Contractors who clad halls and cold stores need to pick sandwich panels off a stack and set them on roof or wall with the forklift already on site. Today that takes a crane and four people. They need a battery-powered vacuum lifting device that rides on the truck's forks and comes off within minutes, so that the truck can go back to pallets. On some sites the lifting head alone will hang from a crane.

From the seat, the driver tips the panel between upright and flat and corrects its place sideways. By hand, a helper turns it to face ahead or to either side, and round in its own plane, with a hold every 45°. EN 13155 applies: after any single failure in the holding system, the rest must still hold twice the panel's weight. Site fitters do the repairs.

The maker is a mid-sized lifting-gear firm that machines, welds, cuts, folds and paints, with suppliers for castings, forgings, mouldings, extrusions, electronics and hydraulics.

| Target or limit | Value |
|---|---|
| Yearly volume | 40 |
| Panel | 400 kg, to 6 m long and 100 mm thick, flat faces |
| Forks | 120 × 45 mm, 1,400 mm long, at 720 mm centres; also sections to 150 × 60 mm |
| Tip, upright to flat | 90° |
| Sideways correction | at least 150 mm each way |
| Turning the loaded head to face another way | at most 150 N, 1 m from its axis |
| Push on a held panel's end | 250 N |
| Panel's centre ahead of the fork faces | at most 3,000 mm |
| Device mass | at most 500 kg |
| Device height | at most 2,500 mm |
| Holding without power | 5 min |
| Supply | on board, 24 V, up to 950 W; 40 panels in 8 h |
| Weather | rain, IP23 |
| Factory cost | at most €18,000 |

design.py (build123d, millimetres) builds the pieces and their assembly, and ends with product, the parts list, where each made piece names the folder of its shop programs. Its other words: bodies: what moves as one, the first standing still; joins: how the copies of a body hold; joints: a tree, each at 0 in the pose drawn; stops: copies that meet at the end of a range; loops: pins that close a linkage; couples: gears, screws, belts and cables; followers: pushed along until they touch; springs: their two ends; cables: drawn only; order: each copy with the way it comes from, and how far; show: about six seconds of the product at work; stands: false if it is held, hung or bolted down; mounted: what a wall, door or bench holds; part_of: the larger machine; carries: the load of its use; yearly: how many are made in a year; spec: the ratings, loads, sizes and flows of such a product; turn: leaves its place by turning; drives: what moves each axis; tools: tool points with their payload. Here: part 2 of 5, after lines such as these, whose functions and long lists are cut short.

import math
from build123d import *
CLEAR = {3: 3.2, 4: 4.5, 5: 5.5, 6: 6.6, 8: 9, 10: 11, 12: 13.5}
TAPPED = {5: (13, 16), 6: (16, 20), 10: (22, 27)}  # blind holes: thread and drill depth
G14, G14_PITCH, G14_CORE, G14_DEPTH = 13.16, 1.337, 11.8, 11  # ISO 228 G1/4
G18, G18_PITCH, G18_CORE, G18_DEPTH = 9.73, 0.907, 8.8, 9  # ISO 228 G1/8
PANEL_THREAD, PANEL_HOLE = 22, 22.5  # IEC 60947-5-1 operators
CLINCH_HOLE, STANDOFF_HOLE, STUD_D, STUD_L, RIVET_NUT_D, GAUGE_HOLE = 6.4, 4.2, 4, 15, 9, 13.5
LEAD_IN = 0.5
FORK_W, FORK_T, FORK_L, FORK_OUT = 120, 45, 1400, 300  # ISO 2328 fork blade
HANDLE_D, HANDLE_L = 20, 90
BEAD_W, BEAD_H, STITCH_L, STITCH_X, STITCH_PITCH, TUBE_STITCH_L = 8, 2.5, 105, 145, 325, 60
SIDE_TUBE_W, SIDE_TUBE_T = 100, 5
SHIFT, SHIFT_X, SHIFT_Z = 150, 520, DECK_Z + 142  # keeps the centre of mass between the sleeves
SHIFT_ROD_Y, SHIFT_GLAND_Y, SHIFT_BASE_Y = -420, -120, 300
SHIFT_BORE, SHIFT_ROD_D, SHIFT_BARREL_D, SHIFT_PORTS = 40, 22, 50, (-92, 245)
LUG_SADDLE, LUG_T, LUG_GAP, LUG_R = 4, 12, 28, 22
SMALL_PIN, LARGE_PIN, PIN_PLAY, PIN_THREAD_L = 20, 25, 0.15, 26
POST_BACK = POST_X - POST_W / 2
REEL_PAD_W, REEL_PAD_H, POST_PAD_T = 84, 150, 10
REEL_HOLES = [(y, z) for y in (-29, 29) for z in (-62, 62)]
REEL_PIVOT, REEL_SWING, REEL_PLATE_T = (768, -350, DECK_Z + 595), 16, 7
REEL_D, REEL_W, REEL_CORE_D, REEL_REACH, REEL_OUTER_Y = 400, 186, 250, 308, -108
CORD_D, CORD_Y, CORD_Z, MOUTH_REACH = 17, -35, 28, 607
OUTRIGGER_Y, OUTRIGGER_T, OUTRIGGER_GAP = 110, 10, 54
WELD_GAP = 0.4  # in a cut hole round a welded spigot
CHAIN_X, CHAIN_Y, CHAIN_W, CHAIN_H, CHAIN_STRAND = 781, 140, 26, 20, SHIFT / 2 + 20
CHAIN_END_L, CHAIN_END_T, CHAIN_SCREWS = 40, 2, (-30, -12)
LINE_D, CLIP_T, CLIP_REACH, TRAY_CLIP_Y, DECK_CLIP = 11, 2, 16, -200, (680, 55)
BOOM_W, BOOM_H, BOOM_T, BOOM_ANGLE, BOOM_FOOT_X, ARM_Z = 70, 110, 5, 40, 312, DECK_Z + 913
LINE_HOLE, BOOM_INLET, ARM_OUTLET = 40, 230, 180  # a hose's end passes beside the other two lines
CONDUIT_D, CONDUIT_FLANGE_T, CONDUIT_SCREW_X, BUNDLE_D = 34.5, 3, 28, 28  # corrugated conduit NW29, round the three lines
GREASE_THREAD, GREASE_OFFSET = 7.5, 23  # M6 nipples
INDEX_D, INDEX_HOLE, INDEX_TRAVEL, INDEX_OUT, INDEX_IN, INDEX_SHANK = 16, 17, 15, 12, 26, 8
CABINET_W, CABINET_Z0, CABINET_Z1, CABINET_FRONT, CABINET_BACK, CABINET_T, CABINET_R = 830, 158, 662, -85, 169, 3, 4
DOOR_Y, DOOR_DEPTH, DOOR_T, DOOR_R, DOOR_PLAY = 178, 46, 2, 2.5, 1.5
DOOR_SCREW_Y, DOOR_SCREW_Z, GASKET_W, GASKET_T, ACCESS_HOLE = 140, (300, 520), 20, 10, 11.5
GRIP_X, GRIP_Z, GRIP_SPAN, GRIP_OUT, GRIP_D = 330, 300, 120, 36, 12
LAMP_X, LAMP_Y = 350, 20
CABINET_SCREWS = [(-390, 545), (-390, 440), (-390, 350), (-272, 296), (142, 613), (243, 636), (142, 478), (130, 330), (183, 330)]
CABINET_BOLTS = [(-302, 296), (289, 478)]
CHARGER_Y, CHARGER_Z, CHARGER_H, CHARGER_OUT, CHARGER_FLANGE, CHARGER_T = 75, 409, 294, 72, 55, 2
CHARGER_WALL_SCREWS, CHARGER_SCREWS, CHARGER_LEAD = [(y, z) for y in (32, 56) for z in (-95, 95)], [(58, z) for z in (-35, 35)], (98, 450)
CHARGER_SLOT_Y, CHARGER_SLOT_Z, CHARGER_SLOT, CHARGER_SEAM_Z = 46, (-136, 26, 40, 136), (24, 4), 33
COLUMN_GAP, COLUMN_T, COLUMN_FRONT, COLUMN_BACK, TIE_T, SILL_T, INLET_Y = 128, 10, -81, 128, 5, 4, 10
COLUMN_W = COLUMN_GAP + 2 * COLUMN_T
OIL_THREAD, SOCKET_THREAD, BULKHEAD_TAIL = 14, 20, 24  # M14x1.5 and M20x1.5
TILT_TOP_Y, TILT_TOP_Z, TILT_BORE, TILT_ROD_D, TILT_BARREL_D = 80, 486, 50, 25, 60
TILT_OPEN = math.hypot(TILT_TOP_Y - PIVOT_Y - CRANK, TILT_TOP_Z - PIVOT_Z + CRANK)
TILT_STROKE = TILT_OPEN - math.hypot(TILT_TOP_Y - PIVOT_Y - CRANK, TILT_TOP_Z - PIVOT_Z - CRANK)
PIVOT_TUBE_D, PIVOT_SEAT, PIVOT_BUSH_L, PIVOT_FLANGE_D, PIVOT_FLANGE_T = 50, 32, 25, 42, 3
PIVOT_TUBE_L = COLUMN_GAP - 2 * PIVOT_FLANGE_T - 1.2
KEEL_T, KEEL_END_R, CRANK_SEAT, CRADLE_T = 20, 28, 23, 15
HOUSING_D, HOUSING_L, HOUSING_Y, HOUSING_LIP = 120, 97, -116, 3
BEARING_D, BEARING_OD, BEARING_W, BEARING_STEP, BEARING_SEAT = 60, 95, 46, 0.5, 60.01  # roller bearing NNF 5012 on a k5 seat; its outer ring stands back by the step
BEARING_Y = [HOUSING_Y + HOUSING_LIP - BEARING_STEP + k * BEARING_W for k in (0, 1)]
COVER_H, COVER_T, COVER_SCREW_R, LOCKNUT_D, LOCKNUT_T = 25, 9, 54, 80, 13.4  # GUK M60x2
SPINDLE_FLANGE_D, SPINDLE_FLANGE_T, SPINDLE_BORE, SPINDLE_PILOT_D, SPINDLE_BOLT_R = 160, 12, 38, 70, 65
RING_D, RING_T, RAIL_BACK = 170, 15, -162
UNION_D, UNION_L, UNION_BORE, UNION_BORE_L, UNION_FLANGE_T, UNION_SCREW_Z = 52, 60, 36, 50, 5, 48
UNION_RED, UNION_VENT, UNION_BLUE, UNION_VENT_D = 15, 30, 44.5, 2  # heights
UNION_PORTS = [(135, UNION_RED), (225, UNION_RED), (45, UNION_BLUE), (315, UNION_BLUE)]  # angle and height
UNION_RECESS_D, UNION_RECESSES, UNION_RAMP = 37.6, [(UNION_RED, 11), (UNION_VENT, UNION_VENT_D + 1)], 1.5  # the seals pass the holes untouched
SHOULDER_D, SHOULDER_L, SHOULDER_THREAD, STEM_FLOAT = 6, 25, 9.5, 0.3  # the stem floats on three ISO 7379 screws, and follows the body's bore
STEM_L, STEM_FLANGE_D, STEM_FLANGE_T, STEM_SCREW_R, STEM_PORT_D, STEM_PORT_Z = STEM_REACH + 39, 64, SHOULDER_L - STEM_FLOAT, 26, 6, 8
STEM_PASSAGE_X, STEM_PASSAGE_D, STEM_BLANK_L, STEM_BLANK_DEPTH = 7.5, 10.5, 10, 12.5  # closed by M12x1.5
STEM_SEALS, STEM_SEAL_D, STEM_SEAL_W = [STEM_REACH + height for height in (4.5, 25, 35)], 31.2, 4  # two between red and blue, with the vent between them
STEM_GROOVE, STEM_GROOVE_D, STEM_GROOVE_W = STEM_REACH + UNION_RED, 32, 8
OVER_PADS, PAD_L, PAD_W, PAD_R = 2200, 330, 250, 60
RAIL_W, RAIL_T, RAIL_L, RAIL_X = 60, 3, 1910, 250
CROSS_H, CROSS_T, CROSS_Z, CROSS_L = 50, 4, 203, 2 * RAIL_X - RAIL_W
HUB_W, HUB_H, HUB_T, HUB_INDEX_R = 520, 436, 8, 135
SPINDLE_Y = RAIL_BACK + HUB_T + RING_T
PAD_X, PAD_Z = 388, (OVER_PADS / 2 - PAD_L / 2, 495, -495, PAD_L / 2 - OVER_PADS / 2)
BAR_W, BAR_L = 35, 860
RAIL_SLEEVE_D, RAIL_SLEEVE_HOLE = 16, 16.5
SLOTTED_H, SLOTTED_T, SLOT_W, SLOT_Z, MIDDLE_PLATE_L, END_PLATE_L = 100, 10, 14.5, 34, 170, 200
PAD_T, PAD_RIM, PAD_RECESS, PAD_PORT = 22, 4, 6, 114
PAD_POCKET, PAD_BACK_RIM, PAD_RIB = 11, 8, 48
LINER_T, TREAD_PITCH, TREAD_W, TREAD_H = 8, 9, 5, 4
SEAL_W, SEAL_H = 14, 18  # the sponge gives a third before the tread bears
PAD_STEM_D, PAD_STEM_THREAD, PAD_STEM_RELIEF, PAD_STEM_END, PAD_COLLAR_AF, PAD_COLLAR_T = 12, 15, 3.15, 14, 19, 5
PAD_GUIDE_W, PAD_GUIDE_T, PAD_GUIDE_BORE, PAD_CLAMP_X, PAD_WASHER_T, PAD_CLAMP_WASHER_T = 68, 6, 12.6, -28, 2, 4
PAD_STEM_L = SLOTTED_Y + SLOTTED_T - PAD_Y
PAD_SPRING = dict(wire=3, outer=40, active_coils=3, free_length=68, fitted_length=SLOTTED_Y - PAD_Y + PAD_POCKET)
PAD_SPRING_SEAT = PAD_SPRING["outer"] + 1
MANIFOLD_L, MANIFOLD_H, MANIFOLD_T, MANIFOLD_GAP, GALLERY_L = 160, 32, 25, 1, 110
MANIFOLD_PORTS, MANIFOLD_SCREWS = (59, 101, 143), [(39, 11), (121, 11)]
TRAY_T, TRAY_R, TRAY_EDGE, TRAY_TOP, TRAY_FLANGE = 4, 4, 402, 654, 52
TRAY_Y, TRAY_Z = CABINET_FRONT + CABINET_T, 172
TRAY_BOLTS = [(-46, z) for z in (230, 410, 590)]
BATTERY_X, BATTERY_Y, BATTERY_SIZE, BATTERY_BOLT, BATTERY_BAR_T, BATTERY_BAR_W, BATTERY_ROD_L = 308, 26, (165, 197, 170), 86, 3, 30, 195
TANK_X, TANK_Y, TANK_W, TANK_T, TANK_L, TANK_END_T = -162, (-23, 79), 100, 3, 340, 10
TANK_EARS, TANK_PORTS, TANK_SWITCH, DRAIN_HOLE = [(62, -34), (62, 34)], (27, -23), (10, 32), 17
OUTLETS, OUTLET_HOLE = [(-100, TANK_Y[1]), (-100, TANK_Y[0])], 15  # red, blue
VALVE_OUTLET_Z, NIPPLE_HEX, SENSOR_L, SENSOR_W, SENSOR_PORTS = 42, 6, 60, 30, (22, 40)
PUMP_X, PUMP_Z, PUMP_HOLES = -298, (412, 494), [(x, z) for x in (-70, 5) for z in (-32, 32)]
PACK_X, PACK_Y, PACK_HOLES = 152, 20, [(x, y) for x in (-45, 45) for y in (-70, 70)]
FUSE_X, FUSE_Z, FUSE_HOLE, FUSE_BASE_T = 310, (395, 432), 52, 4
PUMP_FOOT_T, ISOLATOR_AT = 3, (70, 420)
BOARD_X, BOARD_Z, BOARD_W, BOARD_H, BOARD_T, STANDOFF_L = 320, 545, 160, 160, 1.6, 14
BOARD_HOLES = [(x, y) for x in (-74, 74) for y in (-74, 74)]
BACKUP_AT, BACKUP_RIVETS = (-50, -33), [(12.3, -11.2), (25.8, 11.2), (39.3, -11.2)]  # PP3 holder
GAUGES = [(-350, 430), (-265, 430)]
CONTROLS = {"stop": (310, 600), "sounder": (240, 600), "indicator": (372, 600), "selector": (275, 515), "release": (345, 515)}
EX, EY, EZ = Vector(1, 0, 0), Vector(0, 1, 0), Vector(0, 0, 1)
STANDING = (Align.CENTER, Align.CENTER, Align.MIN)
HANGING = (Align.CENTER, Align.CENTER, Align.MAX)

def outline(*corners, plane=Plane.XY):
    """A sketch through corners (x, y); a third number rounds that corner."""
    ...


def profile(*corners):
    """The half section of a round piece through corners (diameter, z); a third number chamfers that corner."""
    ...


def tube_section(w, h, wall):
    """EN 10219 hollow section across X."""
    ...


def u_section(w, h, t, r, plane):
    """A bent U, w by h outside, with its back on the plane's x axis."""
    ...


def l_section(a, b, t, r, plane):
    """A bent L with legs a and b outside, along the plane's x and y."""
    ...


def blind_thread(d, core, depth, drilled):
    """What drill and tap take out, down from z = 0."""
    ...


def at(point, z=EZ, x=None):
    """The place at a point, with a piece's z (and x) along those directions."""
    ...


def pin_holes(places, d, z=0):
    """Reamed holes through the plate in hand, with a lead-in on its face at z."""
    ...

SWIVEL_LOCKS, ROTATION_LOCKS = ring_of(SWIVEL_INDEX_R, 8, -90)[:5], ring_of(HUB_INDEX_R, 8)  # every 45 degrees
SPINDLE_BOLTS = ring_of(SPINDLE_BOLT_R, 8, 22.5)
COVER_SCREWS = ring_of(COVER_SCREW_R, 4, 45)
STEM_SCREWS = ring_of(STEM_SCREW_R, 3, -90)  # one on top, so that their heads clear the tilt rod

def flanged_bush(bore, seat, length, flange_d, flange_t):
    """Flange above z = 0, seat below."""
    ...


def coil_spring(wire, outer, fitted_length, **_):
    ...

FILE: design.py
def make_pivot_tube():
    with BuildPart() as part:
        revolve(profile((PIVOT_SEAT, 0, LEAD_IN), (PIVOT_TUBE_D, 0, 1), (PIVOT_TUBE_D, PIVOT_TUBE_L, 1), (PIVOT_SEAT, PIVOT_TUBE_L, LEAD_IN)), Axis.Z)
        with Locations(at((0, -PIVOT_TUBE_D / 2, PIVOT_TUBE_L / 2 + GREASE_OFFSET), -EY)):
            add(blind_thread(6, 5, GREASE_THREAD, (PIVOT_TUBE_D - PIVOT_SEAT) / 2 + 2), mode=Mode.SUBTRACT)
    return part.part


def make_pivot_bush():
    return flanged_bush(LARGE_PIN, PIVOT_SEAT, PIVOT_BUSH_L, PIVOT_FLANGE_D, PIVOT_FLANGE_T)


def make_bearing_shim():  # between the outer rings
    with BuildPart() as part:
        Cylinder(BEARING_OD / 2 - 0.3, 2 * BEARING_STEP, align=STANDING)
        Hole(BEARING_OD / 2 - 5)
    return part.part


def make_head_cover():  # its spigot clamps the outer rings
    spigot, room = BEARING_Y[1] + BEARING_W - BEARING_STEP - HOUSING_Y - HOUSING_L, COVER_H - COVER_T
    with BuildPart() as part:
        revolve(profile((UNION_BORE + 0.5, COVER_H, LEAD_IN), (UNION_BORE + 0.5, room), (BEARING_OD - 9, room), (BEARING_OD - 9, spigot), (BEARING_OD - 0.1, spigot, LEAD_IN), (BEARING_OD - 0.1, 0), (HOUSING_D - 1, 0), (HOUSING_D - 1, COVER_H, 1)), Axis.Z)
        with Locations(*COVER_SCREWS):
            Hole(CLEAR[6] / 2)
        with Locations(*STEM_SCREWS):
            Hole(2.5)  # M5
    return part.part


SPINDLE_SEAT = (BEARING_Y[0] - SPINDLE_Y + 4, BEARING_Y[1] + BEARING_W - SPINDLE_Y - 3)  # ground between two reliefs


def make_spindle():
    shoulder, (seat_start, seat_end) = BEARING_Y[0] - SPINDLE_Y, SPINDLE_SEAT
    end = seat_end + LOCKNUT_T + 6
    with BuildPart() as part:
        revolve(profile(
            (SPINDLE_BORE, -6, LEAD_IN), (SPINDLE_PILOT_D, -6, 1), (SPINDLE_PILOT_D, 0), (SPINDLE_FLANGE_D, 0, LEAD_IN), (SPINDLE_FLANGE_D, SPINDLE_FLANGE_T, 1), (BEARING_D + 9, SPINDLE_FLANGE_T), (BEARING_D + 9, shoulder),
            (BEARING_D - 1, shoulder), (BEARING_D - 1, seat_start), (BEARING_SEAT, seat_start), (BEARING_SEAT, seat_end, LEAD_IN),
            (BEARING_D - 3, seat_end), (BEARING_D - 3, seat_end + 4), (BEARING_D, seat_end + 4), (BEARING_D, end, 1.5), (SPINDLE_BORE, end, LEAD_IN)), Axis.Z)  # ends in M60x2
        with Locations(*SPINDLE_BOLTS):
            Hole(CLEAR[12] / 2)
    return part.part


STEM_MOUTHS = [at((side * STEM_FLANGE_D / 2, 0, STEM_PORT_Z), side * EX, EY) for side in (-1, 1)]  # red, blue
STEM_BLANKS = [Pos(-STEM_PASSAGE_X, 0, STEM_FLANGE_T), Pos(STEM_PASSAGE_X, 0, STEM_FLANGE_T), at((-STEM_PASSAGE_X, 0, -STEM_L), -EZ)]


def make_union_stem():  # red leaves by the groove, blue by the nose
    d = UNION_BORE - PIN_PLAY
    with BuildPart() as part:
        revolve(profile((0, STEM_FLANGE_T), (STEM_FLANGE_D, STEM_FLANGE_T, LEAD_IN), (STEM_FLANGE_D, 0), (d, 0), (d, -STEM_L, 1), (0, -STEM_L)), Axis.Z)
        for middle, root, width in [(seal, STEM_SEAL_D, STEM_SEAL_W) for seal in STEM_SEALS] + [(STEM_GROOVE, STEM_GROOVE_D, STEM_GROOVE_W)]:
            revolve(profile((root, -middle - width / 2), (d, -middle - width / 2), (d, width / 2 - middle), (root, width / 2 - middle)), Axis.Z, mode=Mode.SUBTRACT)
        with Locations((-STEM_PASSAGE_X, 0), (STEM_PASSAGE_X, 0)):
            Hole(STEM_PASSAGE_D / 2)
        with Locations(*STEM_BLANKS):
            Hole(6, STEM_BLANK_DEPTH)
        with Locations(*STEM_MOUTHS):
            Hole(G18_CORE / 2, STEM_FLANGE_D / 2 - STEM_PASSAGE_X)
            Hole(G18 / 2, G18_DEPTH)
        with Locations(at((-UNION_BORE / 2, 0, -STEM_GROOVE), -EX)):
            Hole(STEM_PORT_D / 2, UNION_BORE / 2 - STEM_PASSAGE_X)
        with Locations(*STEM_SCREWS):
            Hole(CLEAR[SHOULDER_D] / 2)
    return part.part


def make_union_body():
    with BuildPart() as part:
        with BuildSketch():
            Circle(UNION_D / 2 + 1)
            with Locations((0, -UNION_SCREW_Z), (0, UNION_SCREW_Z)):
                Circle(11)
        flare = math.asin((UNION_D / 2 - 10) / UNION_SCREW_Z)
        waist, tip = Vector(math.cos(flare), math.sin(flare)) * (UNION_D / 2 + 1), Vector(math.cos(flare), math.sin(flare)) * 11 + Vector(0, UNION_SCREW_Z)
        extrude(amount=UNION_FLANGE_T)
        for side in (-1, 1):
            extrude(outline((waist.X, side * waist.Y), (tip.X, side * tip.Y), (-tip.X, side * tip.Y), (-waist.X, side * waist.Y)), UNION_FLANGE_T, dir=EZ)
        revolve(profile((0, 0), (UNION_D, 0), (UNION_D, UNION_L, 1), (0, UNION_L)), Axis.Z)
        revolve(profile((0, 0), (UNION_BORE + 2, 0), (UNION_BORE, 1), (UNION_BORE, UNION_BORE_L), (0, UNION_BORE_L)), Axis.Z, mode=Mode.SUBTRACT)
        for middle, width in UNION_RECESSES:
            low, high = middle - width / 2, middle + width / 2
            revolve(profile((UNION_BORE, low - UNION_RAMP), (UNION_RECESS_D, low), (UNION_RECESS_D, high), (UNION_BORE, high + UNION_RAMP)), Axis.Z, mode=Mode.SUBTRACT)
        with Locations(at((0, -UNION_D / 2, UNION_VENT), -EY)):  # a worn seal leaks air here and shows on a gauge, and never joins the circuits
            Hole(UNION_VENT_D / 2, 12)
        Hole(G18 / 2)  # test port
        with Locations((0, -UNION_SCREW_Z), (0, UNION_SCREW_Z)):
            Hole(CLEAR[6] / 2)
        with Locations(*UNION_MOUTHS):
            Hole(G18 / 2, 12)
    return part.part


UNION_MOUTHS = [Rot(0, 0, angle) * at((UNION_D / 2, 0, height), EX) for angle, height in UNION_PORTS]


# Traverse


def make_rail():
    with BuildPart() as part:
        extrude(tube_section(RAIL_W, RAIL_W, RAIL_T), RAIL_L / 2, both=True)
        with Locations(*[(z, 0) for z in PAD_Z]):
            Hole(CLEAR[10] / 2)
        with Locations(*[(z, 0, RAIL_W / 2) for z in PAD_Z]):
            Hole(RAIL_SLEEVE_HOLE / 2, 2 * RAIL_T)
    return part.part


def make_rail_sleeve():  # carries the arm bolt's clamp through the rail, to its front wall
    with BuildPart() as part:
        Cylinder(RAIL_SLEEVE_D / 2, RAIL_W - RAIL_T, align=HANGING)
        Hole(CLEAR[10] / 2)
    return part.part


def make_cross_tube():
    with BuildPart() as part:
        extrude(tube_section(CROSS_H, RAIL_W, CROSS_T), CROSS_L / 2, both=True)
        with Locations(*[(side * (x + MANIFOLD_GAP), y, RAIL_W / 2) for side in (-1, 1) for x, y in MANIFOLD_SCREWS]):
            Hole(2, 2 * CROSS_T)  # M4
    return part.part


def make_hub_plate():
    with BuildPart() as part:
        with BuildSketch():
            RectangleRounded(HUB_W, HUB_H, 8)
        extrude(amount=HUB_T)
        Hole(SPINDLE_BORE / 2)
        pin_holes(ROTATION_LOCKS, INDEX_HOLE)
        with Locations((0, -UNION_SCREW_Z), (0, UNION_SCREW_Z)):
            Hole(3)  # M6
    return part.part


def make_hub_ring():
    with BuildPart() as part:
        Cylinder(RING_D / 2, RING_T, align=STANDING)
        Hole((SPINDLE_PILOT_D + WELD_GAP) / 2)
        with Locations(*SPINDLE_BOLTS):
            Hole(6)  # M12
    return part.part


def make_pad_bar():
    with BuildPart() as part:
        Box(BAR_L, BAR_W, BAR_W, align=HANGING)
        with Locations((-RAIL_X, 0), (RAIL_X, 0)):  # bolted from behind
            add(blind_thread(10, 8.5, *TAPPED[10]), mode=Mode.SUBTRACT)
    return part.part


def slotted_plate(length):
    with BuildPart() as part:
        with BuildSketch():
            RectangleRounded(length, SLOTTED_H, 5)
            with Locations((0, -SLOT_Z), (0, SLOT_Z)):
                SlotOverall(length - 24, SLOT_W, mode=Mode.SUBTRACT)
        extrude(amount=SLOTTED_T)
    return part.part


def make_middle_plate():  # for a third row of pads
    return slotted_plate(MIDDLE_PLATE_L)


def make_end_plate():
    return slotted_plate(END_PLATE_L)


def make_pad_guide():  # clamped anywhere along the end plate's slots
    with BuildPart() as part:
        with BuildSketch():
            with Locations((PAD_CLAMP_X - 14, 0)):
                RectangleRounded(PAD_GUIDE_W, SLOTTED_H, 5, align=(Align.MIN, Align.CENTER))
        extrude(amount=PAD_GUIDE_T)
        Hole(PAD_SPRING_SEAT / 2)
        with Locations((0, -SLOT_Z, PAD_GUIDE_T), (0, SLOT_Z, PAD_GUIDE_T)):
            CounterSinkHole(PAD_GUIDE_BORE / 2, PAD_GUIDE_BORE / 2 + LEAD_IN, counter_sink_angle=90)
        with Locations((PAD_CLAMP_X, -SLOT_Z), (PAD_CLAMP_X, SLOT_Z)):
            Hole(4)  # M8
    return part.part


def make_pad_stem():  # M12 in the pad, drawn tight on its collar; M8 at the far end
    end = PAD_STEM_L + PAD_STEM_END
    with BuildPart() as part:
        extrude(hexagon(PAD_COLLAR_AF), PAD_COLLAR_T)
        revolve(profile((0, -PAD_STEM_THREAD), (12, -PAD_STEM_THREAD, 1), (12, -PAD_STEM_RELIEF), (9.5, -PAD_STEM_RELIEF), (9.5, 0), (PAD_STEM_D, 0), (PAD_STEM_D, PAD_STEM_L, LEAD_IN), (8, PAD_STEM_L), (8, end, 1), (0, end)), Axis.Z)
    return part.part


def make_pad_spring():
    return coil_spring(**PAD_SPRING)


def make_pad_plate():
    with BuildPart() as part:
        with BuildSketch():
            RectangleRounded(PAD_W, PAD_L, PAD_R)
        extrude(amount=PAD_T)
        with BuildSketch(Plane.XY.offset(PAD_T)):
            RectangleRounded(PAD_W - 2 * PAD_RIM, PAD_L - 2 * PAD_RIM, PAD_R - PAD_RIM)
        extrude(amount=-PAD_RECESS, mode=Mode.SUBTRACT)
        inner, outer, end = PAD_RIB / 2, PAD_W / 2 - PAD_BACK_RIM, PAD_L / 2 - PAD_BACK_RIM
        for side in (-1, 1):
            pocket = outline((side * inner, -end, 12), (side * outer, -end, PAD_R - PAD_BACK_RIM), (side * outer, end, PAD_R - PAD_BACK_RIM), (side * inner, end, 12))
            extrude(pocket, PAD_POCKET, dir=EZ, mode=Mode.SUBTRACT)
        with Locations((0, -SLOT_Z), (0, SLOT_Z)):
            Hole(6)  # M12
        Cylinder(PAD_SPRING_SEAT / 2, PAD_POCKET, align=STANDING, mode=Mode.SUBTRACT)
        with Locations((0, -PAD_PORT)):
            Hole(G14 / 2)
    return part.part


def pad_outline(inset):
    with BuildSketch() as sketch:
        RectangleRounded(PAD_W - 2 * inset, PAD_L - 2 * inset, PAD_R - inset)
    return sketch.sketch


def make_pad_liner():  # the ribbed tread; its edge and the plate's rim make the seal's groove
    edge = PAD_RIM + SEAL_W + 0.2
    field = edge + 3
    with BuildPart() as part:
        extrude(pad_outline(edge), LINER_T)
        with BuildSketch(Plane.XY.offset(LINER_T)):
            with GridLocations(0, TREAD_PITCH, 1, int((PAD_L - 2 * field) // TREAD_PITCH)):
                Rectangle(PAD_W, TREAD_W)
            add(pad_outline(field), mode=Mode.INTERSECT)
        extrude(amount=TREAD_H)
        with Locations((0, -PAD_PORT)):
            Hole(9)
    return part.part


def make_pad_seal():
    with BuildPart() as part:
        extrude(pad_outline(PAD_RIM), SEAL_H)
        extrude(pad_outline(PAD_RIM + SEAL_W), SEAL_H, mode=Mode.SUBTRACT)
        fillet(part.edges().group_by(Axis.Z)[-1], SEAL_W / 2 - 0.5)
    return part.part


def make_manifold():
    with BuildPart() as part:
        Box(MANIFOLD_L, MANIFOLD_H, MANIFOLD_T, align=(Align.MIN, Align.CENTER, Align.CENTER))
        with Locations(at((MANIFOLD_L, 0, 0), EX)):
            add(blind_thread(G14, G14_CORE, G14_DEPTH, GALLERY_L), mode=Mode.SUBTRACT)
        with Locations(*[at((x, MANIFOLD_H / 2, 0), EY) for x in MANIFOLD_PORTS]):
            Hole(G18_CORE / 2, MANIFOLD_H / 2)
            Hole(G18 / 2, G18_DEPTH)
        with Locations(*MANIFOLD_SCREWS):
            Hole(CLEAR[4] / 2)
    return part.part


# Cabinet


def make_cabinet_shell():
    half = CABINET_W / 2
    with BuildPart() as part:
        extrude(u_section(CABINET_W, CABINET_BACK - CABINET_FRONT, CABINET_T, CABINET_R, Plane.XY.offset(CABINET_Z0)).moved(Pos(0, CABINET_FRONT)), CABINET_Z1 - CABINET_Z0, dir=EZ)
        with Locations(*[at((x, CABINET_FRONT, z), EY) for x, z in CABINET_SCREWS]):
            Hole(CLEAR[4] / 2, 2 * CABINET_T)
        with Locations(*[at((x, CABINET_FRONT, z), EY) for x, z in CABINET_BOLTS]):
            Hole(CLEAR[8] / 2, 2 * CABINET_T)
        with Locations(*[at(point, EX) for point in DOOR_NUTS]):
            Hole(RIVET_NUT_D / 2, 2 * CABINET_T)
        with Locations(*[at(point, EX) for point in BRACKET_NUTS]):
            Hole(CLINCH_HOLE / 2, 2 * CABINET_T)
        with Locations(at((half, *ISOLATOR_AT), EX)):
            Hole(PANEL_HOLE / 2, 2 * CABINET_T)
        with Locations(at((-half, *CHARGER_LEAD), EX)):
            Hole(6, 2 * CABINET_T)
    return part.part


DOOR_NUTS = [(side * CABINET_W / 2, DOOR_SCREW_Y, z) for side in (-1, 1) for z in DOOR_SCREW_Z]
GRIP_SCREWS = [(x, GRIP_Z + z) for x in (-GRIP_X, GRIP_X) for z in (-GRIP_SPAN / 2, GRIP_SPAN / 2)]
BRACKET_NUTS = [(-CABINET_W / 2, y, CHARGER_Z + z) for y, z in CHARGER_WALL_SCREWS]


def cabinet_panel(holes):
    """Closes one bay above or below, beside the column."""
    inner, outer, front = COLUMN_W / 2 + 1, CABINET_W / 2 - CABINET_T, CABINET_FRONT + CABINET_T
    with BuildPart() as part:
        extrude(outline((inner, front), (outer, front, CABINET_R), (outer, CABINET_BACK), (inner, CABINET_BACK)), CABINET_T)
        for x, y, d in holes:
            with Locations((x, y)):
                Hole(d / 2)
    return part.part


def make_cabinet_roof():
    return cabinet_panel([(LAMP_X, LAMP_Y, PANEL_HOLE)])


def make_vacuum_floor():  # a key reaches the trays' screws through both floors, which drain there too
    return cabinet_panel([(-x, y, 16.5) for x, y in OUTLETS] + [(-x, y, ACCESS_HOLE) for x, y in TANK_SCREWS] + [(-TANK_X, y, DRAIN_HOLE) for y in TANK_Y])


def make_hydraulic_floor():
    return cabinet_panel([(x, y, ACCESS_HOLE) for x, y in PACK_SCREWS])


def make_cabinet_door():  # its corners' seams are welded shut and dressed; they are drawn open
    w, h = CABINET_W + 2 * (DOOR_PLAY + DOOR_T), CABINET_Z1 - CABINET_Z0 + 2 * (DOOR_PLAY + DOOR_T)
    bend, middle = DOOR_R + DOOR_T, (CABINET_Z0 + CABINET_Z1) / 2
    with BuildPart() as part:
        extrude(u_section(w, DOOR_DEPTH, DOOR_T, DOOR_R, Plane.XZ), h / 2 - bend, both=True)
        extrude(u_section(h, DOOR_DEPTH, DOOR_T, DOOR_R, Plane.YZ), w / 2 - bend, both=True)
        with BuildSketch(Plane.XY.offset(bend)):  # the flanges run on to meet at the corners
            with GridLocations(0, h - DOOR_T, 1, 2):
                Rectangle(w, DOOR_T)
            with GridLocations(w - DOOR_T, 0, 2, 1):
                Rectangle(DOOR_T, h - 2 * (DOOR_T + WELD_GAP))
        extrude(amount=DOOR_DEPTH - bend)
        with Locations(*[(x, z - middle) for x, z in CONTROLS.values()]):
            Hole(PANEL_HOLE / 2)
        with Locations(*[(x, z - middle) for x, z in GAUGES]):
            Hole(GAUGE_HOLE / 2)
        with Locations(*[(x, z - middle) for x, z in GRIP_SCREWS]):
            Hole(CLEAR[6] / 2)
        with Locations(*[at((0, z - middle, DOOR_Y - DOOR_SCREW_Y), EX) for z in DOOR_SCREW_Z]):
            Hole(CLEAR[6] / 2)
    return part.part


def make_charger_bracket():
    with BuildPart() as part:
        extrude(l_section(CHARGER_FLANGE, CHARGER_OUT, CHARGER_T, CHARGER_T, Plane.XY), CHARGER_H / 2, both=True)
        with Locations(*[at((CHARGER_Y - y, 0, z), EY) for y, z in CHARGER_WALL_SCREWS]):
            Hole(CLEAR[5] / 2)
        with BuildSketch(Plane.XZ):
            with Locations(*[(CHARGER_Y - CHARGER_SLOT_Y, -z) for z in CHARGER_SLOT_Z]):
                SlotOverall(*CHARGER_SLOT)
        extrude(amount=-CHARGER_T, mode=Mode.SUBTRACT)
        with Locations(*[at((0, out, z), EX) for out, z in CHARGER_SCREWS]):
            Hole(CLEAR[4] / 2)
    return part.part


def tray(side, panel_holes, floor_holes):
    """Back panel, floor and bolting flange of one bay; holes are (x, z, d) and (x, y, d)."""
    bend, inner = TRAY_R + TRAY_T, COLUMN_W / 2
    with BuildPart() as part:
        floor = Plane((side * (inner + bend), TRAY_Y, TRAY_Z), x_dir=EY, z_dir=EX)
        extrude(l_section(COLUMN_BACK - TRAY_Y, TRAY_TOP - TRAY_Z, TRAY_T, TRAY_R, floor), TRAY_EDGE - inner - bend, dir=EX * side)
        flange = Plane((side * inner, TRAY_Y, TRAY_TOP), x_dir=EX * side, z_dir=EZ * side)
        extrude(l_section(2 * bend, TRAY_FLANGE, TRAY_T, TRAY_R, flange), TRAY_TOP - TRAY_Z - bend - 20, dir=-EZ)
        with Locations(*[at((side * inner, y, z), EX) for y, z in TRAY_BOLTS]):
            Hole(CLEAR[8] / 2, bend)
        for x, z, d in panel_holes + [(x, z, d) for d, places in ((4, CABINET_SCREWS), (8, CABINET_BOLTS)) for x, z in places if x * side > 0]:
            with Locations(at((x, TRAY_Y, z), EY)):
                Hole(d / 2, bend)
        for x, y, d in floor_holes + [(side * BATTERY_X + bolt, BATTERY_Y, CLEAR[6]) for bolt in (-BATTERY_BOLT, BATTERY_BOLT)]:
            with Locations((x, y, TRAY_Z)):
                Hole(d / 2, bend)
    return part.part


PUMP_STUDS = [(PUMP_X + x, z + dz) for z in PUMP_Z for x, dz in PUMP_HOLES]
TANK_SCREWS = [(TANK_X + x, y + dy) for y in TANK_Y for x, dy in TANK_EARS]
PACK_SCREWS = [(PACK_X + x, PACK_Y + y) for x, y in PACK_HOLES]
FUSE_STUDS = [(FUSE_X + x, z) for z in FUSE_Z for x in (-FUSE_HOLE, FUSE_HOLE)]
STANDOFFS = [(BOARD_X - x, BOARD_Z + y) for x, y in BOARD_HOLES]


def make_vacuum_tray():
    return tray(-1, [(x, z, STUD_D) for x, z in PUMP_STUDS], [(x, y, CLEAR[6]) for x, y in TANK_SCREWS] + [(x, y, OUTLET_HOLE) for x, y in OUTLETS] + [(TANK_X, y, DRAIN_HOLE) for y in TANK_Y])


def make_hydraulic_tray():
    return tray(1, [(x, z, STUD_D) for x, z in FUSE_STUDS] + [(x, z, STANDOFF_HOLE) for x, z in STANDOFFS], [(x, y, CLEAR[6]) for x, y in PACK_SCREWS])


def make_battery_clamp():  # a cross whose hooks reach over the battery's ends
    with BuildPart() as part:
        with BuildSketch():
            RectangleRounded(2 * BATTERY_BOLT + 16, BATTERY_BAR_W, 5)
        extrude(amount=BATTERY_BAR_T)
        extrude(u_section(BATTERY_SIZE[1] + 2 * BATTERY_BAR_T + 0.6, 25, BATTERY_BAR_T, BATTERY_BAR_T, Plane.YZ), BATTERY_BAR_W / 2, both=True)
        with Locations((-BATTERY_BOLT, 0), (BATTERY_BOLT, 0)):
            Hole(CLEAR[6] / 2)
    return part.part


def make_reservoir_tube():  # 3 litres
    with BuildPart() as part:
        extrude(tube_section(TANK_W, TANK_W, TANK_T), TANK_L, dir=EX)
    return part.part


def make_reservoir_foot():
    with BuildPart() as part:
        with BuildSketch():
            RectangleRounded(TANK_W, TANK_W, 2 * TANK_T)
            with Locations(*[(x - 8, y) for x, y in TANK_EARS]):
                RectangleRounded(36, 20, 6)
        extrude(amount=TANK_END_T)
        with Locations(*TANK_EARS):
            Hole(3)  # M6
        Hole(G18 / 2)  # drains the rain that the pads draw in, which settles here, below the pump's port
    return part.part


def make_reservoir_lid():
    with BuildPart() as part:
        with BuildSketch():
            RectangleRounded(TANK_W, TANK_W, 2 * TANK_T)
        extrude(amount=TANK_END_T)
        with Locations(*[(x, 0) for x in TANK_PORTS]):
            Hole(G14 / 2)
        with Locations(TANK_SWITCH):
            Hole(G18 / 2)
    return part.part


def make_sensor_block():  # joins valve, switch, gauge and filter
    with BuildPart() as part:
        Box(SENSOR_L, SENSOR_W, SENSOR_W, align=(Align.MIN, Align.CENTER, Align.CENTER))
        with Locations(at((0, 0, 0), EX), at((SENSOR_L, 0, 0), EX)):
            Hole(G14_CORE / 2)
            Hole(G14 / 2, G14_DEPTH)
        with Locations((SENSOR_PORTS[0], 0, SENSOR_W / 2), at((SENSOR_PORTS[1], 0, -SENSOR_W / 2), -EZ)):
            Hole(G18_CORE / 2, SENSOR_W / 2)
            Hole(G18 / 2, G18_DEPTH)
    return part.part


def make_control_board():
    with BuildPart() as part:
        with BuildSketch():
            Rectangle(BOARD_W, BOARD_H)
        extrude(amount=BOARD_T)
        with Locations(*BOARD_HOLES):
            Hole(CLEAR[3] / 2)
        with Locations(BACKUP_AT):
            with Locations(*BACKUP_RIVETS):
                Hole(1.15)
    return part.part


# Standard parts

SOCKET_HEAD = {3: (5.5, 2.5), 4: (7, 3), 5: (8.5, 4), 6: (10, 5), 8: (13, 6), 10: (16, 8)}  # head, key
BUTTON_HEAD = {4: (7.6, 2.2, 2.5), 5: (9.5, 2.75, 3), 6: (10.5, 3.3, 4), 8: (14, 4.4, 5)}  # head, height, key
HEXAGON = {6: (10, 4), 8: (13, 5.3), 10: (16, 6.4), 12: (18, 7.5)}  # flats, height


def hexagon(flats, z=0):
    with BuildSketch(Plane.XY.offset(z)) as sketch:
        RegularPolygon(flats / 2, 6, major_radius=False)
    return sketch.sketch


def make_socket_screw(d, length):
    head, key = SOCKET_HEAD[d]
    with BuildPart() as part:
        revolve(profile((0, -length), (d, -length, 0.4), (d, 0), (head, 0), (head, d, d / 10), (0, d)), Axis.Z)
        extrude(hexagon(key, d), -0.55 * d, mode=Mode.SUBTRACT)
    return part.part


def make_shoulder_screw():  # its shoulder stands on z = 0
    top = SHOULDER_L + 4.5
    with BuildPart() as part:
        revolve(profile((0, -SHOULDER_THREAD), (5, -SHOULDER_THREAD, 0.4), (5, 0), (SHOULDER_D, 0), (SHOULDER_D, SHOULDER_L), (10, SHOULDER_L), (10, top, LEAD_IN), (0, top)), Axis.Z)
        extrude(hexagon(3, top), -2.5, mode=Mode.SUBTRACT)
    return part.part


def make_button_screw(d, length):
    head, height, key = BUTTON_HEAD[d]
    with BuildPart() as part:
        revolve(profile((0, -length), (d, -length, 0.4), (d, 0), (head, 0), (head, 0.2 * height), (0.8 * head, 0.7 * height), (0.45 * head, height), (0, height)), Axis.Z)
        extrude(hexagon(key, height), -0.7 * height, mode=Mode.SUBTRACT)
    return part.part


def make_hex_bolt(d, length):
    with BuildPart() as part:
        revolve(profile((0, -length), (d, -length, 0.6), (d, 0), (0, 0)), Axis.Z)
        extrude(hexagon(HEXAGON[d][0]), HEXAGON[d][1])
    return part.part


def make_stud():
    with BuildPart() as part:
        revolve(profile((0, 0), (STUD_D, 0), (STUD_D, STUD_L, 0.4), (0, STUD_L)), Axis.Z)
    return part.part


def make_rod(d, length):
    with BuildPart() as part:
        Cylinder(d / 2, length, align=HANGING)
    return part.part


def make_dowel(d, length):
    with BuildPart() as part:
        revolve(profile((0, 0), (d, 0, 0.4), (d, length, 0.4), (0, length)), Axis.Z)
    return part.part


def make_nut(d, flats, height, collar=0):
    with BuildPart() as part:
        extrude(hexagon(flats), height)
        Cylinder(0.45 * flats, height + collar, align=STANDING)
        Hole(d / 2)
    return part.part


def make_ring(bore, outside, height):
    with BuildPart() as part:
        Cylinder(outside / 2, height, align=STANDING)
        Hole(bore / 2)
    return part.part


def make_bearing_ring(bore, outside, step=0):
    with BuildPart() as part:
        revolve(profile((bore, step, 1), (outside, step, 1), (outside, BEARING_W - step, 1), (bore, BEARING_W - step, 1)), Axis.Z)
    return part.part


def make_grease_nipple():
    with BuildPart() as part:
        revolve(profile((0, -5.5), (6, -5.5, 0.6), (6, 0), (6, 3), (4.5, 5), (6.5, 7), (4, 9.5), (0, 9.5)), Axis.Z)
        extrude(hexagon(7), 3)
    return part.part


def make_rivet_nut():  # the door bears on its head; the bulge that setting raises is left out
    with BuildPart() as part:
        revolve(profile((6, -11.5), (RIVET_NUT_D, -11.5, LEAD_IN), (RIVET_NUT_D, 0), (13, 0), (13, DOOR_PLAY), (6, DOOR_PLAY)), Axis.Z)
    return part.part


def make_door_gasket():  # in the corner of the door's pan, at its free height: the cabinet's rim presses its bulb in by 3; drawn solid
    w, h = CABINET_W + 2 * DOOR_PLAY, CABINET_Z1 - CABINET_Z0 + 2 * DOOR_PLAY
    with BuildPart() as part:
        Box(w, h, GASKET_T, align=STANDING)
        fillet(part.edges().group_by(Axis.Z)[0], DOOR_R)
        Box(w - 2 * GASKET_W, h - 2 * GASKET_W, GASKET_T, align=STANDING, mode=Mode.SUBTRACT)
    return part.part


def make_door_grip():
    half = GRIP_SPAN / 2
    with BuildPart() as part:
        with BuildLine(Plane.XZ) as path:
            FilletPolyline((-half, 0), (-half, GRIP_OUT), (half, GRIP_OUT), (half, 0), radius=18)
        with BuildSketch():
            with Locations((-half, 0)):
                Circle(GRIP_D / 2)
        sweep(path=path.line)
        with Locations((-half, 0), (half, 0)):
            Hole(3, 12)  # M6
    return part.part


def make_clinch_nut():
    with BuildPart() as part:
        revolve(profile((5, -0.9), (CLINCH_HOLE, -0.9), (CLINCH_HOLE, 0), (8.7, 0), (8.7, 2), (5, 2)), Axis.Z)
    return part.part


def make_locknut():
    with BuildPart() as part:
        revolve(profile((BEARING_D, 0), (LOCKNUT_D - 9, 0), (LOCKNUT_D, 3), (LOCKNUT_D, LOCKNUT_T), (BEARING_D, LOCKNUT_T)), Axis.Z)
        with PolarLocations(LOCKNUT_D / 2, 4):
            Box(6, 7, 3 * LOCKNUT_T, mode=Mode.SUBTRACT)
    return part.part


def make_o_ring():
    with BuildPart() as part:
        Torus(STEM_SEAL_D / 2 + 1.4, 1.5)
    return part.part


def make_linch_pin():
    with BuildPart() as part:
        revolve(profile((0, -30), (5.8, -30, 1), (5.8, 14), (0, 14)), Axis.Z)
        with Locations((2.5, 0, 12.4)):
            Cylinder(5.5, 10, align=STANDING)
        with Locations(at((0, 0, -1), EX)):
            with Locations((0, 0, 14)):
                Torus(19, 1.5)
        with Locations(at((0, 0, 18), EX)):
            Cylinder(2, 15, align=STANDING)
    return part.part


def make_grommet(hole, bore, wall):
    with BuildPart() as part:
        revolve(profile((bore, -wall - 2), (hole + 1, -wall - 2), (hole + 3, -wall), (hole, -wall), (hole, 0), (hole + 8, 0), (hole + 8, 3, 1), (bore, 3, 1)), Axis.Z)
    return part.part


def make_conduit_flange():  # its halves close on the conduit; drawn as one
    with BuildPart() as part:
        with BuildSketch():
            RectangleRounded(2 * CONDUIT_SCREW_X + 16, BOOM_W - 4 * BOOM_T, 6)
        extrude(amount=CONDUIT_FLANGE_T)
        revolve(profile((0, -8), (LINE_HOLE - 0.4, -8, 1), (LINE_HOLE - 0.4, 0), (CONDUIT_D + 8, 0), (CONDUIT_D + 8, 8, 1), (0, 8)), Axis.Z)
        Hole(CONDUIT_D / 2)
        with Locations((-CONDUIT_SCREW_X, 0), (CONDUIT_SCREW_X, 0)):
            Hole(CLEAR[4] / 2)
    return part.part


def make_chain_end():  # grips the cable; the chain leaves it along +y
    with BuildPart() as part:
        extrude(u_section(CHAIN_W, CHAIN_H, CHAIN_END_T, 1, Plane.XZ), CHAIN_END_L, dir=-EY)
        with Locations(*[(0, y) for y in CHAIN_SCREWS]):
            Hole(CLEAR[4] / 2)
    return part.part


def make_cable_clip():  # the cable runs along y, the screw stands at +x
    r = LINE_D / 2 + CLIP_T
    with BuildPart() as part:
        with BuildSketch(Plane.XZ):
            Rectangle(CLIP_REACH + 6, CLIP_T, align=Align.MIN)
            with Locations((0, r)):
                Circle(r)
                Circle(LINE_D / 2, mode=Mode.SUBTRACT)
        extrude(amount=6, both=True)
        with Locations((CLIP_REACH, 0)):
            Hole(CLEAR[4] / 2)
    return part.part


def make_bead(length):  # a weld's cap along x, on the plane z = 0
    with BuildPart() as part:
        with BuildSketch():
            SlotOverall(length, BEAD_W)
        extrude(amount=BEAD_H)
        fillet(part.edges().group_by(Axis.Z)[-1], BEAD_H - 0.1)
    return part.part


def make_tube_bead():  # fills the groove between the side tube's round corner and the deck
    r = 2 * SIDE_TUBE_T
    with BuildPart() as part:
        with Locations((0, 1, 2)):
            Cylinder(BEAD_W / 2, TUBE_STITCH_L, rotation=(0, 90, 0))
        fillet(part.edges().filter_by(GeomType.CIRCLE), BEAD_H)
        with Locations((0, r, r)):
            Cylinder(r, TUBE_STITCH_L, rotation=(0, 90, 0), mode=Mode.SUBTRACT)
        Box(TUBE_STITCH_L, r, r, align=(Align.CENTER, Align.MIN, Align.MAX), mode=Mode.SUBTRACT)
    return part.part


def make_gland():
    with BuildPart() as part:
        revolve(profile((0, -8), (16, -8), (16, 0), (15.2, 0), (15.2, 5.5), (21.2, 5.5, 0.5), (21.2, 25, 3), (0, 25)), Axis.Z)
        extrude(hexagon(19), 3.5)
        Hole(5)
    return part.part


def make_tube_plug(w, h, wall, depth):
    with BuildPart() as part:
        with BuildSketch():
            RectangleRounded(w, h, 2 * wall)
        extrude(amount=4)
        with BuildSketch():
            RectangleRounded(w - 2 * wall, h - 2 * wall, wall)
            RectangleRounded(w - 2 * wall - 5, h - 2 * wall - 5, 1, mode=Mode.SUBTRACT)
        extrude(amount=-depth)
    return part.part


def make_handle_cap():
    with BuildPart() as part:
        revolve(profile((0, 0), (HANDLE_D - 0.4, 0), (HANDLE_D - 0.4, -5), (HANDLE_D + 3, -5), (HANDLE_D + 3, 4, 3), (0, 4)), Axis.Z)
    return part.part


def make_fork_blade():
    with BuildPart() as part:
        extrude(outline((0, 0), (FORK_L / 2, 0), (FORK_L, FORK_T - 10), (FORK_L, FORK_T), (0, FORK_T), plane=Plane.XZ), FORK_W / 2, both=True)
    return part.part

# Fittings


def make_elbow(thread, body, hose):
    """Thread toward -z, hose toward +x."""
    with BuildPart() as part:
        Cylinder(thread / 2, 7, align=HANGING)
        extrude(hexagon(body - 2), 5)
        revolve(profile((0, 5), (body, 5), (body, body + 7, 2), (0, body + 7)), Axis.Z)
        with Locations(at((0, 0, body / 2 + 6), EX)):
            Cylinder(hose / 2, body + 12, align=STANDING)
            Cylinder(hose / 2 - 2, body + 12, align=STANDING, mode=Mode.SUBTRACT)
        with Locations((0, 0, -7)):
            Cylinder(hose / 2 - 1.9, body + 9, align=STANDING, mode=Mode.SUBTRACT)
    return part.part


def make_hose_tail():
    with BuildPart() as part:
        revolve(profile((0, -6), (G18, -6), (G18, 0), (12, 0), (12, 36), (0, 36)), Axis.Z)
        extrude(hexagon(14), 8)
        Hole(3)
    return part.part


def make_hose_sleeve():
    with BuildPart() as part:
        revolve(profile((12, 0), (21, 0, 1), (21, 26, 3), (12, 26)), Axis.Z)
    return part.part


def make_coupling():
    with BuildPart() as part:
        revolve(profile((0, -7), (G18, -7), (G18, 0), (12, 0), (12, 10), (17, 10, 1), (17, 17), (15, 17), (15, 20), (17, 20), (17, 27, 1), (8, 27), (8, 14), (0, 14)), Axis.Z)
        extrude(hexagon(14), 6)
        Hole(2.5)
    return part.part


def make_hose_plug():
    with BuildPart() as part:
        revolve(profile((5, -13), (8, -13, 0.6), (8, 0), (11, 0), (11, 5), (9, 5), (9, 9), (13, 9), (13, 17), (9, 17), (9, 20), (5, 20)), Axis.Z)
        with Locations((9, 0, 13)):  # the hose clip's screw
            Cylinder(3, 18, rotation=(90, 0, 0))
    return part.part


def make_port_plug():
    with BuildPart() as part:
        revolve(profile((0, -7), (G18, -7, 0.6), (G18, 0), (14, 0), (14, 3, LEAD_IN), (0, 3)), Axis.Z)
        extrude(hexagon(5, 3), -4, mode=Mode.SUBTRACT)
    return part.part


def make_blanking_screw():
    with BuildPart() as part:
        revolve(profile((0, -STEM_BLANK_L), (12, -STEM_BLANK_L, 0.8), (12, 0), (0, 0)), Axis.Z)
        extrude(hexagon(6), -5, mode=Mode.SUBTRACT)
    return part.part


OIL_ELBOW_Z, OIL_ELBOW_OUT = 36, 34


def make_oil_elbow():  # stud, union nut and elbow; the hose leaves toward +x
    with BuildPart() as part:
        revolve(profile((0, -7), (G14, -7), (G14, OIL_ELBOW_Z), (0, OIL_ELBOW_Z)), Axis.Z)
        extrude(hexagon(19), 7)
        extrude(hexagon(17, 11), 14)
        with Locations((0, 0, OIL_ELBOW_Z)):
            Sphere(9)
            with Locations(at((0, 0, 0), EX)):
                Cylinder(6.5, OIL_ELBOW_OUT, align=STANDING)
                with Locations((0, 0, 14)):
                    add(make_nut(8, 17, 14))
        with Locations(at((OIL_ELBOW_OUT, 0, OIL_ELBOW_Z), EX)):
            Hole(3, OIL_ELBOW_OUT)
        with Locations(at((0, 0, -7), -EZ)):
            Hole(3, OIL_ELBOW_Z + 9)
    return part.part


COUPLED_L, NIPPLE_OUT, LINE_SOCKET_L, LINE_PLUG_L = 64, 14, 22, 62


def coupling_half(*body):
    """Half of an oil coupling: its bulkhead thread below z = 0, its hexagon and the corners (diameter, z) above."""
    with BuildPart() as part:
        revolve(profile((0, -BULKHEAD_TAIL), (OIL_THREAD, -BULKHEAD_TAIL, 1), (OIL_THREAD, 0), *body), Axis.Z)
        extrude(hexagon(19), 8)
        Hole(3)
    return part.part


def make_oil_socket():
    mouth = COUPLED_L - NIPPLE_OUT
    return coupling_half((18, 0), (18, 24), (26, 24, 1), (26, mouth, 1), (12, mouth), (12, mouth - 16), (0, mouth - 16))


def make_oil_nipple():
    return coupling_half((18, 0), (18, NIPPLE_OUT), (12, NIPPLE_OUT), (12, NIPPLE_OUT + 16, 1), (0, NIPPLE_OUT + 16))


def make_line_socket():
    with BuildPart() as part:
        revolve(profile((0, -14), (SOCKET_THREAD, -14, 1), (SOCKET_THREAD, 0), (23, 0), (23, LINE_SOCKET_L, 1), (0, LINE_SOCKET_L)), Axis.Z)
        extrude(hexagon(24), 5)
    return part.part


def make_line_plug():
    with BuildPart() as part:
        revolve(profile((0, 0), (23, 0), (23, -12), (27, -12, 1), (27, 10, 1), (23, 10), (23, 44), (19, 44), (19, LINE_PLUG_L, 2), (0, LINE_PLUG_L)), Axis.Z)
    return part.part


def make_strainer():
    with BuildPart() as part:
        revolve(profile((0, -6), (G14, -6, 0.6), (G14, 0), (17, 0), (17, 10, 1), (0, 10)), Axis.Z)
        extrude(hexagon(6, 10), -5, mode=Mode.SUBTRACT)
        Hole(2.8)
    return part.part


def make_nipple():
    with BuildPart() as part:
        revolve(profile((0, -8), (G14, -8, 0.6), (G14, NIPPLE_HEX + 8, 0.6), (0, NIPPLE_HEX + 8)), Axis.Z)
        extrude(hexagon(17), NIPPLE_HEX)
        Hole(4)
    return part.part


# Cylinders

PISTON_L, OIL_BOSS = 40, 29


def make_shift_barrel():  # from its gland along z
    length, base = 2 * SHIFT + PISTON_L + 55, SHIFT_BASE_Y - SHIFT_GLAND_Y
    with BuildPart() as part:
        revolve(profile((0, 0), (SHIFT_BARREL_D, 0, 2), (SHIFT_BARREL_D, length, 2), (24, length), (24, base), (0, base)), Axis.Z)
        with Locations(at((0, 0, base), EX)):
            Cylinder(18, OUTRIGGER_GAP - 1)
            Hole(SMALL_PIN / 2)
        for y in SHIFT_PORTS:
            with Locations(at((0, 0, y - SHIFT_GLAND_Y), -EY)):
                Cylinder(11, OIL_BOSS, align=STANDING)
            with Locations(at((0, -OIL_BOSS, y - SHIFT_GLAND_Y), -EY)):
                Hole(G14 / 2, 8)
        revolve(profile((0, 0), (SHIFT_ROD_D + 0.1, 0), (SHIFT_ROD_D + 0.1, 35), (SHIFT_BORE, 35), (SHIFT_BORE, length - 20), (0, length - 20)), Axis.Z, mode=Mode.SUBTRACT)
    return part.part


def make_shift_rod():  # from its eye along z
    piston = SHIFT_GLAND_Y - SHIFT_ROD_Y + 35 + SHIFT
    with BuildPart() as part:
        revolve(profile((0, 0), (SHIFT_ROD_D, 0), (SHIFT_ROD_D, piston), (SHIFT_BORE - 0.1, piston), (SHIFT_BORE - 0.1, piston + PISTON_L), (0, piston + PISTON_L)), Axis.Z)
        with Locations(at((0, 0, 0), EX)):
            Cylinder(LUG_R, LUG_GAP - 1)
            Hole(SMALL_PIN / 2)
    return part.part


TILT_CAP, TILT_VALVE_Y, TILT_VALVE_TOP = 50, -46, -50


def make_tilt_barrel():  # hangs from its eye, with the load-holding valve in front
    bottom = -TILT_CAP - TILT_STROKE - PISTON_L
    with BuildPart() as part:
        revolve(profile((0, 0), (36, 0), (36, -28), (TILT_BARREL_D, -28, 2), (TILT_BARREL_D, bottom - 42, 2), (0, bottom - 42)), Axis.Z)
        with Locations(at((0, 0, 0), EX)):
            Cylinder(21, COLUMN_GAP - 1)
            Hole(LARGE_PIN / 2)
        with Locations((0, TILT_VALVE_Y + 2, TILT_VALVE_TOP)):
            Box(50, 36, 60, align=HANGING)
            Cylinder(5, TILT_VALVE_TOP - bottom, align=HANGING)
        with Locations((0, TILT_VALVE_Y + 8, bottom)):
            Box(22, 26, 22)
        with Locations((-12, TILT_VALVE_Y, TILT_VALVE_TOP), (12, TILT_VALVE_Y, TILT_VALVE_TOP)):
            Cylinder(7, 18, align=STANDING)
        revolve(profile((0, -TILT_CAP), (TILT_BORE, -TILT_CAP), (TILT_BORE, bottom), (TILT_ROD_D + 0.1, bottom), (TILT_ROD_D + 0.1, bottom - 42), (0, bottom - 42)), Axis.Z, mode=Mode.SUBTRACT)
    return part.part


def make_tilt_rod():  # stands on its fork
    piston = TILT_OPEN - TILT_CAP - TILT_STROKE - PISTON_L
    with BuildPart() as part:
        extrude(outline((-23, -23, 22), (23, -23, 22), (23, 98, 8), (-23, 98, 8), plane=Plane.YZ), LUG_GAP / 2 + LUG_T, both=True)
        with Locations((0, 0, 76)):
            Box(KEEL_T + 1, 50, 120, align=HANGING, mode=Mode.SUBTRACT)
        with Locations(at((0, 0, 0), EX)):
            Hole(SMALL_PIN / 2)
        revolve(profile((0, 90), (TILT_ROD_D, 90), (TILT_ROD_D, piston), (TILT_BORE - 0.1, piston), (TILT_BORE - 0.1, piston + PISTON_L), (0, piston + PISTON_L)), Axis.Z)
    return part.part


# Cable reel: x runs forward from the bracket's pivot, y along the drum's axis

REEL_INNER_Y, REEL_AXLE_D, KNUCKLE_D, KNUCKLE_H = REEL_OUTER_Y + REEL_W, 30, 36, 70


def make_reel_bracket():
    reach = POST_BACK - POST_PAD_T - REEL_PIVOT[0]
    with BuildPart() as part:
        with BuildSketch(Plane.YZ.offset(reach)):
            RectangleRounded(REEL_PAD_W, REEL_PAD_H, 6)
            with Locations(*REEL_HOLES):
                Circle(CLEAR[8] / 2, mode=Mode.SUBTRACT)
        extrude(amount=-REEL_PLATE_T)
        for z in (KNUCKLE_H / 2, -KNUCKLE_H / 2 - 10):
            extrude(outline((reach - 1, -40), (reach - 1, 40), (-19, 19, 14), (-19, -19, 14), plane=Plane.XY.offset(z)), 10, dir=EZ)
        Cylinder(8, KNUCKLE_H + 36)
    return part.part


def make_reel_frame():
    back, mouth = REEL_INNER_Y + 12, -MOUTH_REACH
    with BuildPart() as part:
        Cylinder(KNUCKLE_D / 2, KNUCKLE_H, align=(Align.CENTER,) * 3)
        extrude(outline((0, 6), (-72, back + 10, 20), (-REEL_REACH, back + 10), (-REEL_REACH, back), (-77, back, 10), (-8, 0)), KNUCKLE_H / 2 - 1, both=True)
        Hole(8)
        with Locations(at((-REEL_REACH, back, 0), EY)):
            Cylinder(80, 120, align=STANDING)  # slip ring
            Cylinder(REEL_AXLE_D / 2, 100, align=HANGING)
            Cylinder(26, 4, align=HANGING)
        with Locations(at((-REEL_REACH, back + 70, -78), -EZ)):
            Cylinder(11, 26, align=STANDING)
        with Locations((mouth + 10, back, -20)):  # guide arm
            Box(MOUTH_REACH - REEL_REACH - 10, 10, 36, align=(Align.MIN, Align.MIN, Align.MIN))
        with Locations((mouth, -108, -20)):
            Box(32, back + 118, 12, align=(Align.MIN, Align.MIN, Align.MIN))
        for y in (-108, back + 2):  # roller mouth
            extrude(outline((mouth, -20), (mouth + 36, -20), (mouth + 36, 74, 10), (mouth, 74, 10), plane=Plane.XZ.offset(-y)), 8, dir=EY)
        with Locations((mouth + 16, -88, -10), (mouth + 16, back - 30, -10)):
            Cylinder(9, 76, align=STANDING)
        with Locations(at((mouth + 18, -104, 66), EY)):
            Cylinder(6, back + 110, align=STANDING)
    return part.part


def make_reel_drum():  # along z from its outer flange
    with BuildPart() as part:
        revolve(profile((0, 0), (REEL_D - 10, 0), (REEL_D - 10, 2), (REEL_CORE_D, 2), (REEL_CORE_D, REEL_W - 2), (REEL_D - 10, REEL_W - 2), (REEL_D - 10, REEL_W), (50, REEL_W), (50, REEL_W + 7.8),
                        (REEL_AXLE_D + 0.1, REEL_W + 7.8), (REEL_AXLE_D + 0.1, REEL_W - 88.2), (0, REEL_W - 88.2)), Axis.Z)
        revolve(profile((0, 2), (REEL_CORE_D - 24, 2), (REEL_CORE_D - 24, REEL_W - 100), (0, REEL_W - 100)), Axis.Z, mode=Mode.SUBTRACT)
        with Locations((0, 0, 0), (0, 0, REEL_W)):  # rolled rims
            Torus(REEL_D / 2 - 4, 4)
    return part.part


def make_reel_screw():
    with BuildPart() as part:
        revolve(profile((0, 0), (12, 0), (12, 2), (8, 4.5), (0, 4.5)), Axis.Z)
        extrude(hexagon(4, 4.5), -2.5, mode=Mode.SUBTRACT)
    return part.part


COIL_TURNS, COIL_D = 10, 306


def make_reel_coil():
    pitch = (REEL_W - 4) / COIL_TURNS
    with BuildPart() as part:
        with BuildSketch(Plane.XZ):
            with Locations((REEL_CORE_D / 2, 2)):
                Rectangle((COIL_D - REEL_CORE_D - CORD_D) / 2, REEL_W - 4, align=Align.MIN)
            with Locations(*[((COIL_D - CORD_D) / 2, 2 + pitch * (k + 0.5)) for k in range(COIL_TURNS)]):
                Circle(CORD_D / 2)
        revolve(axis=Axis.Z)
    return part.part
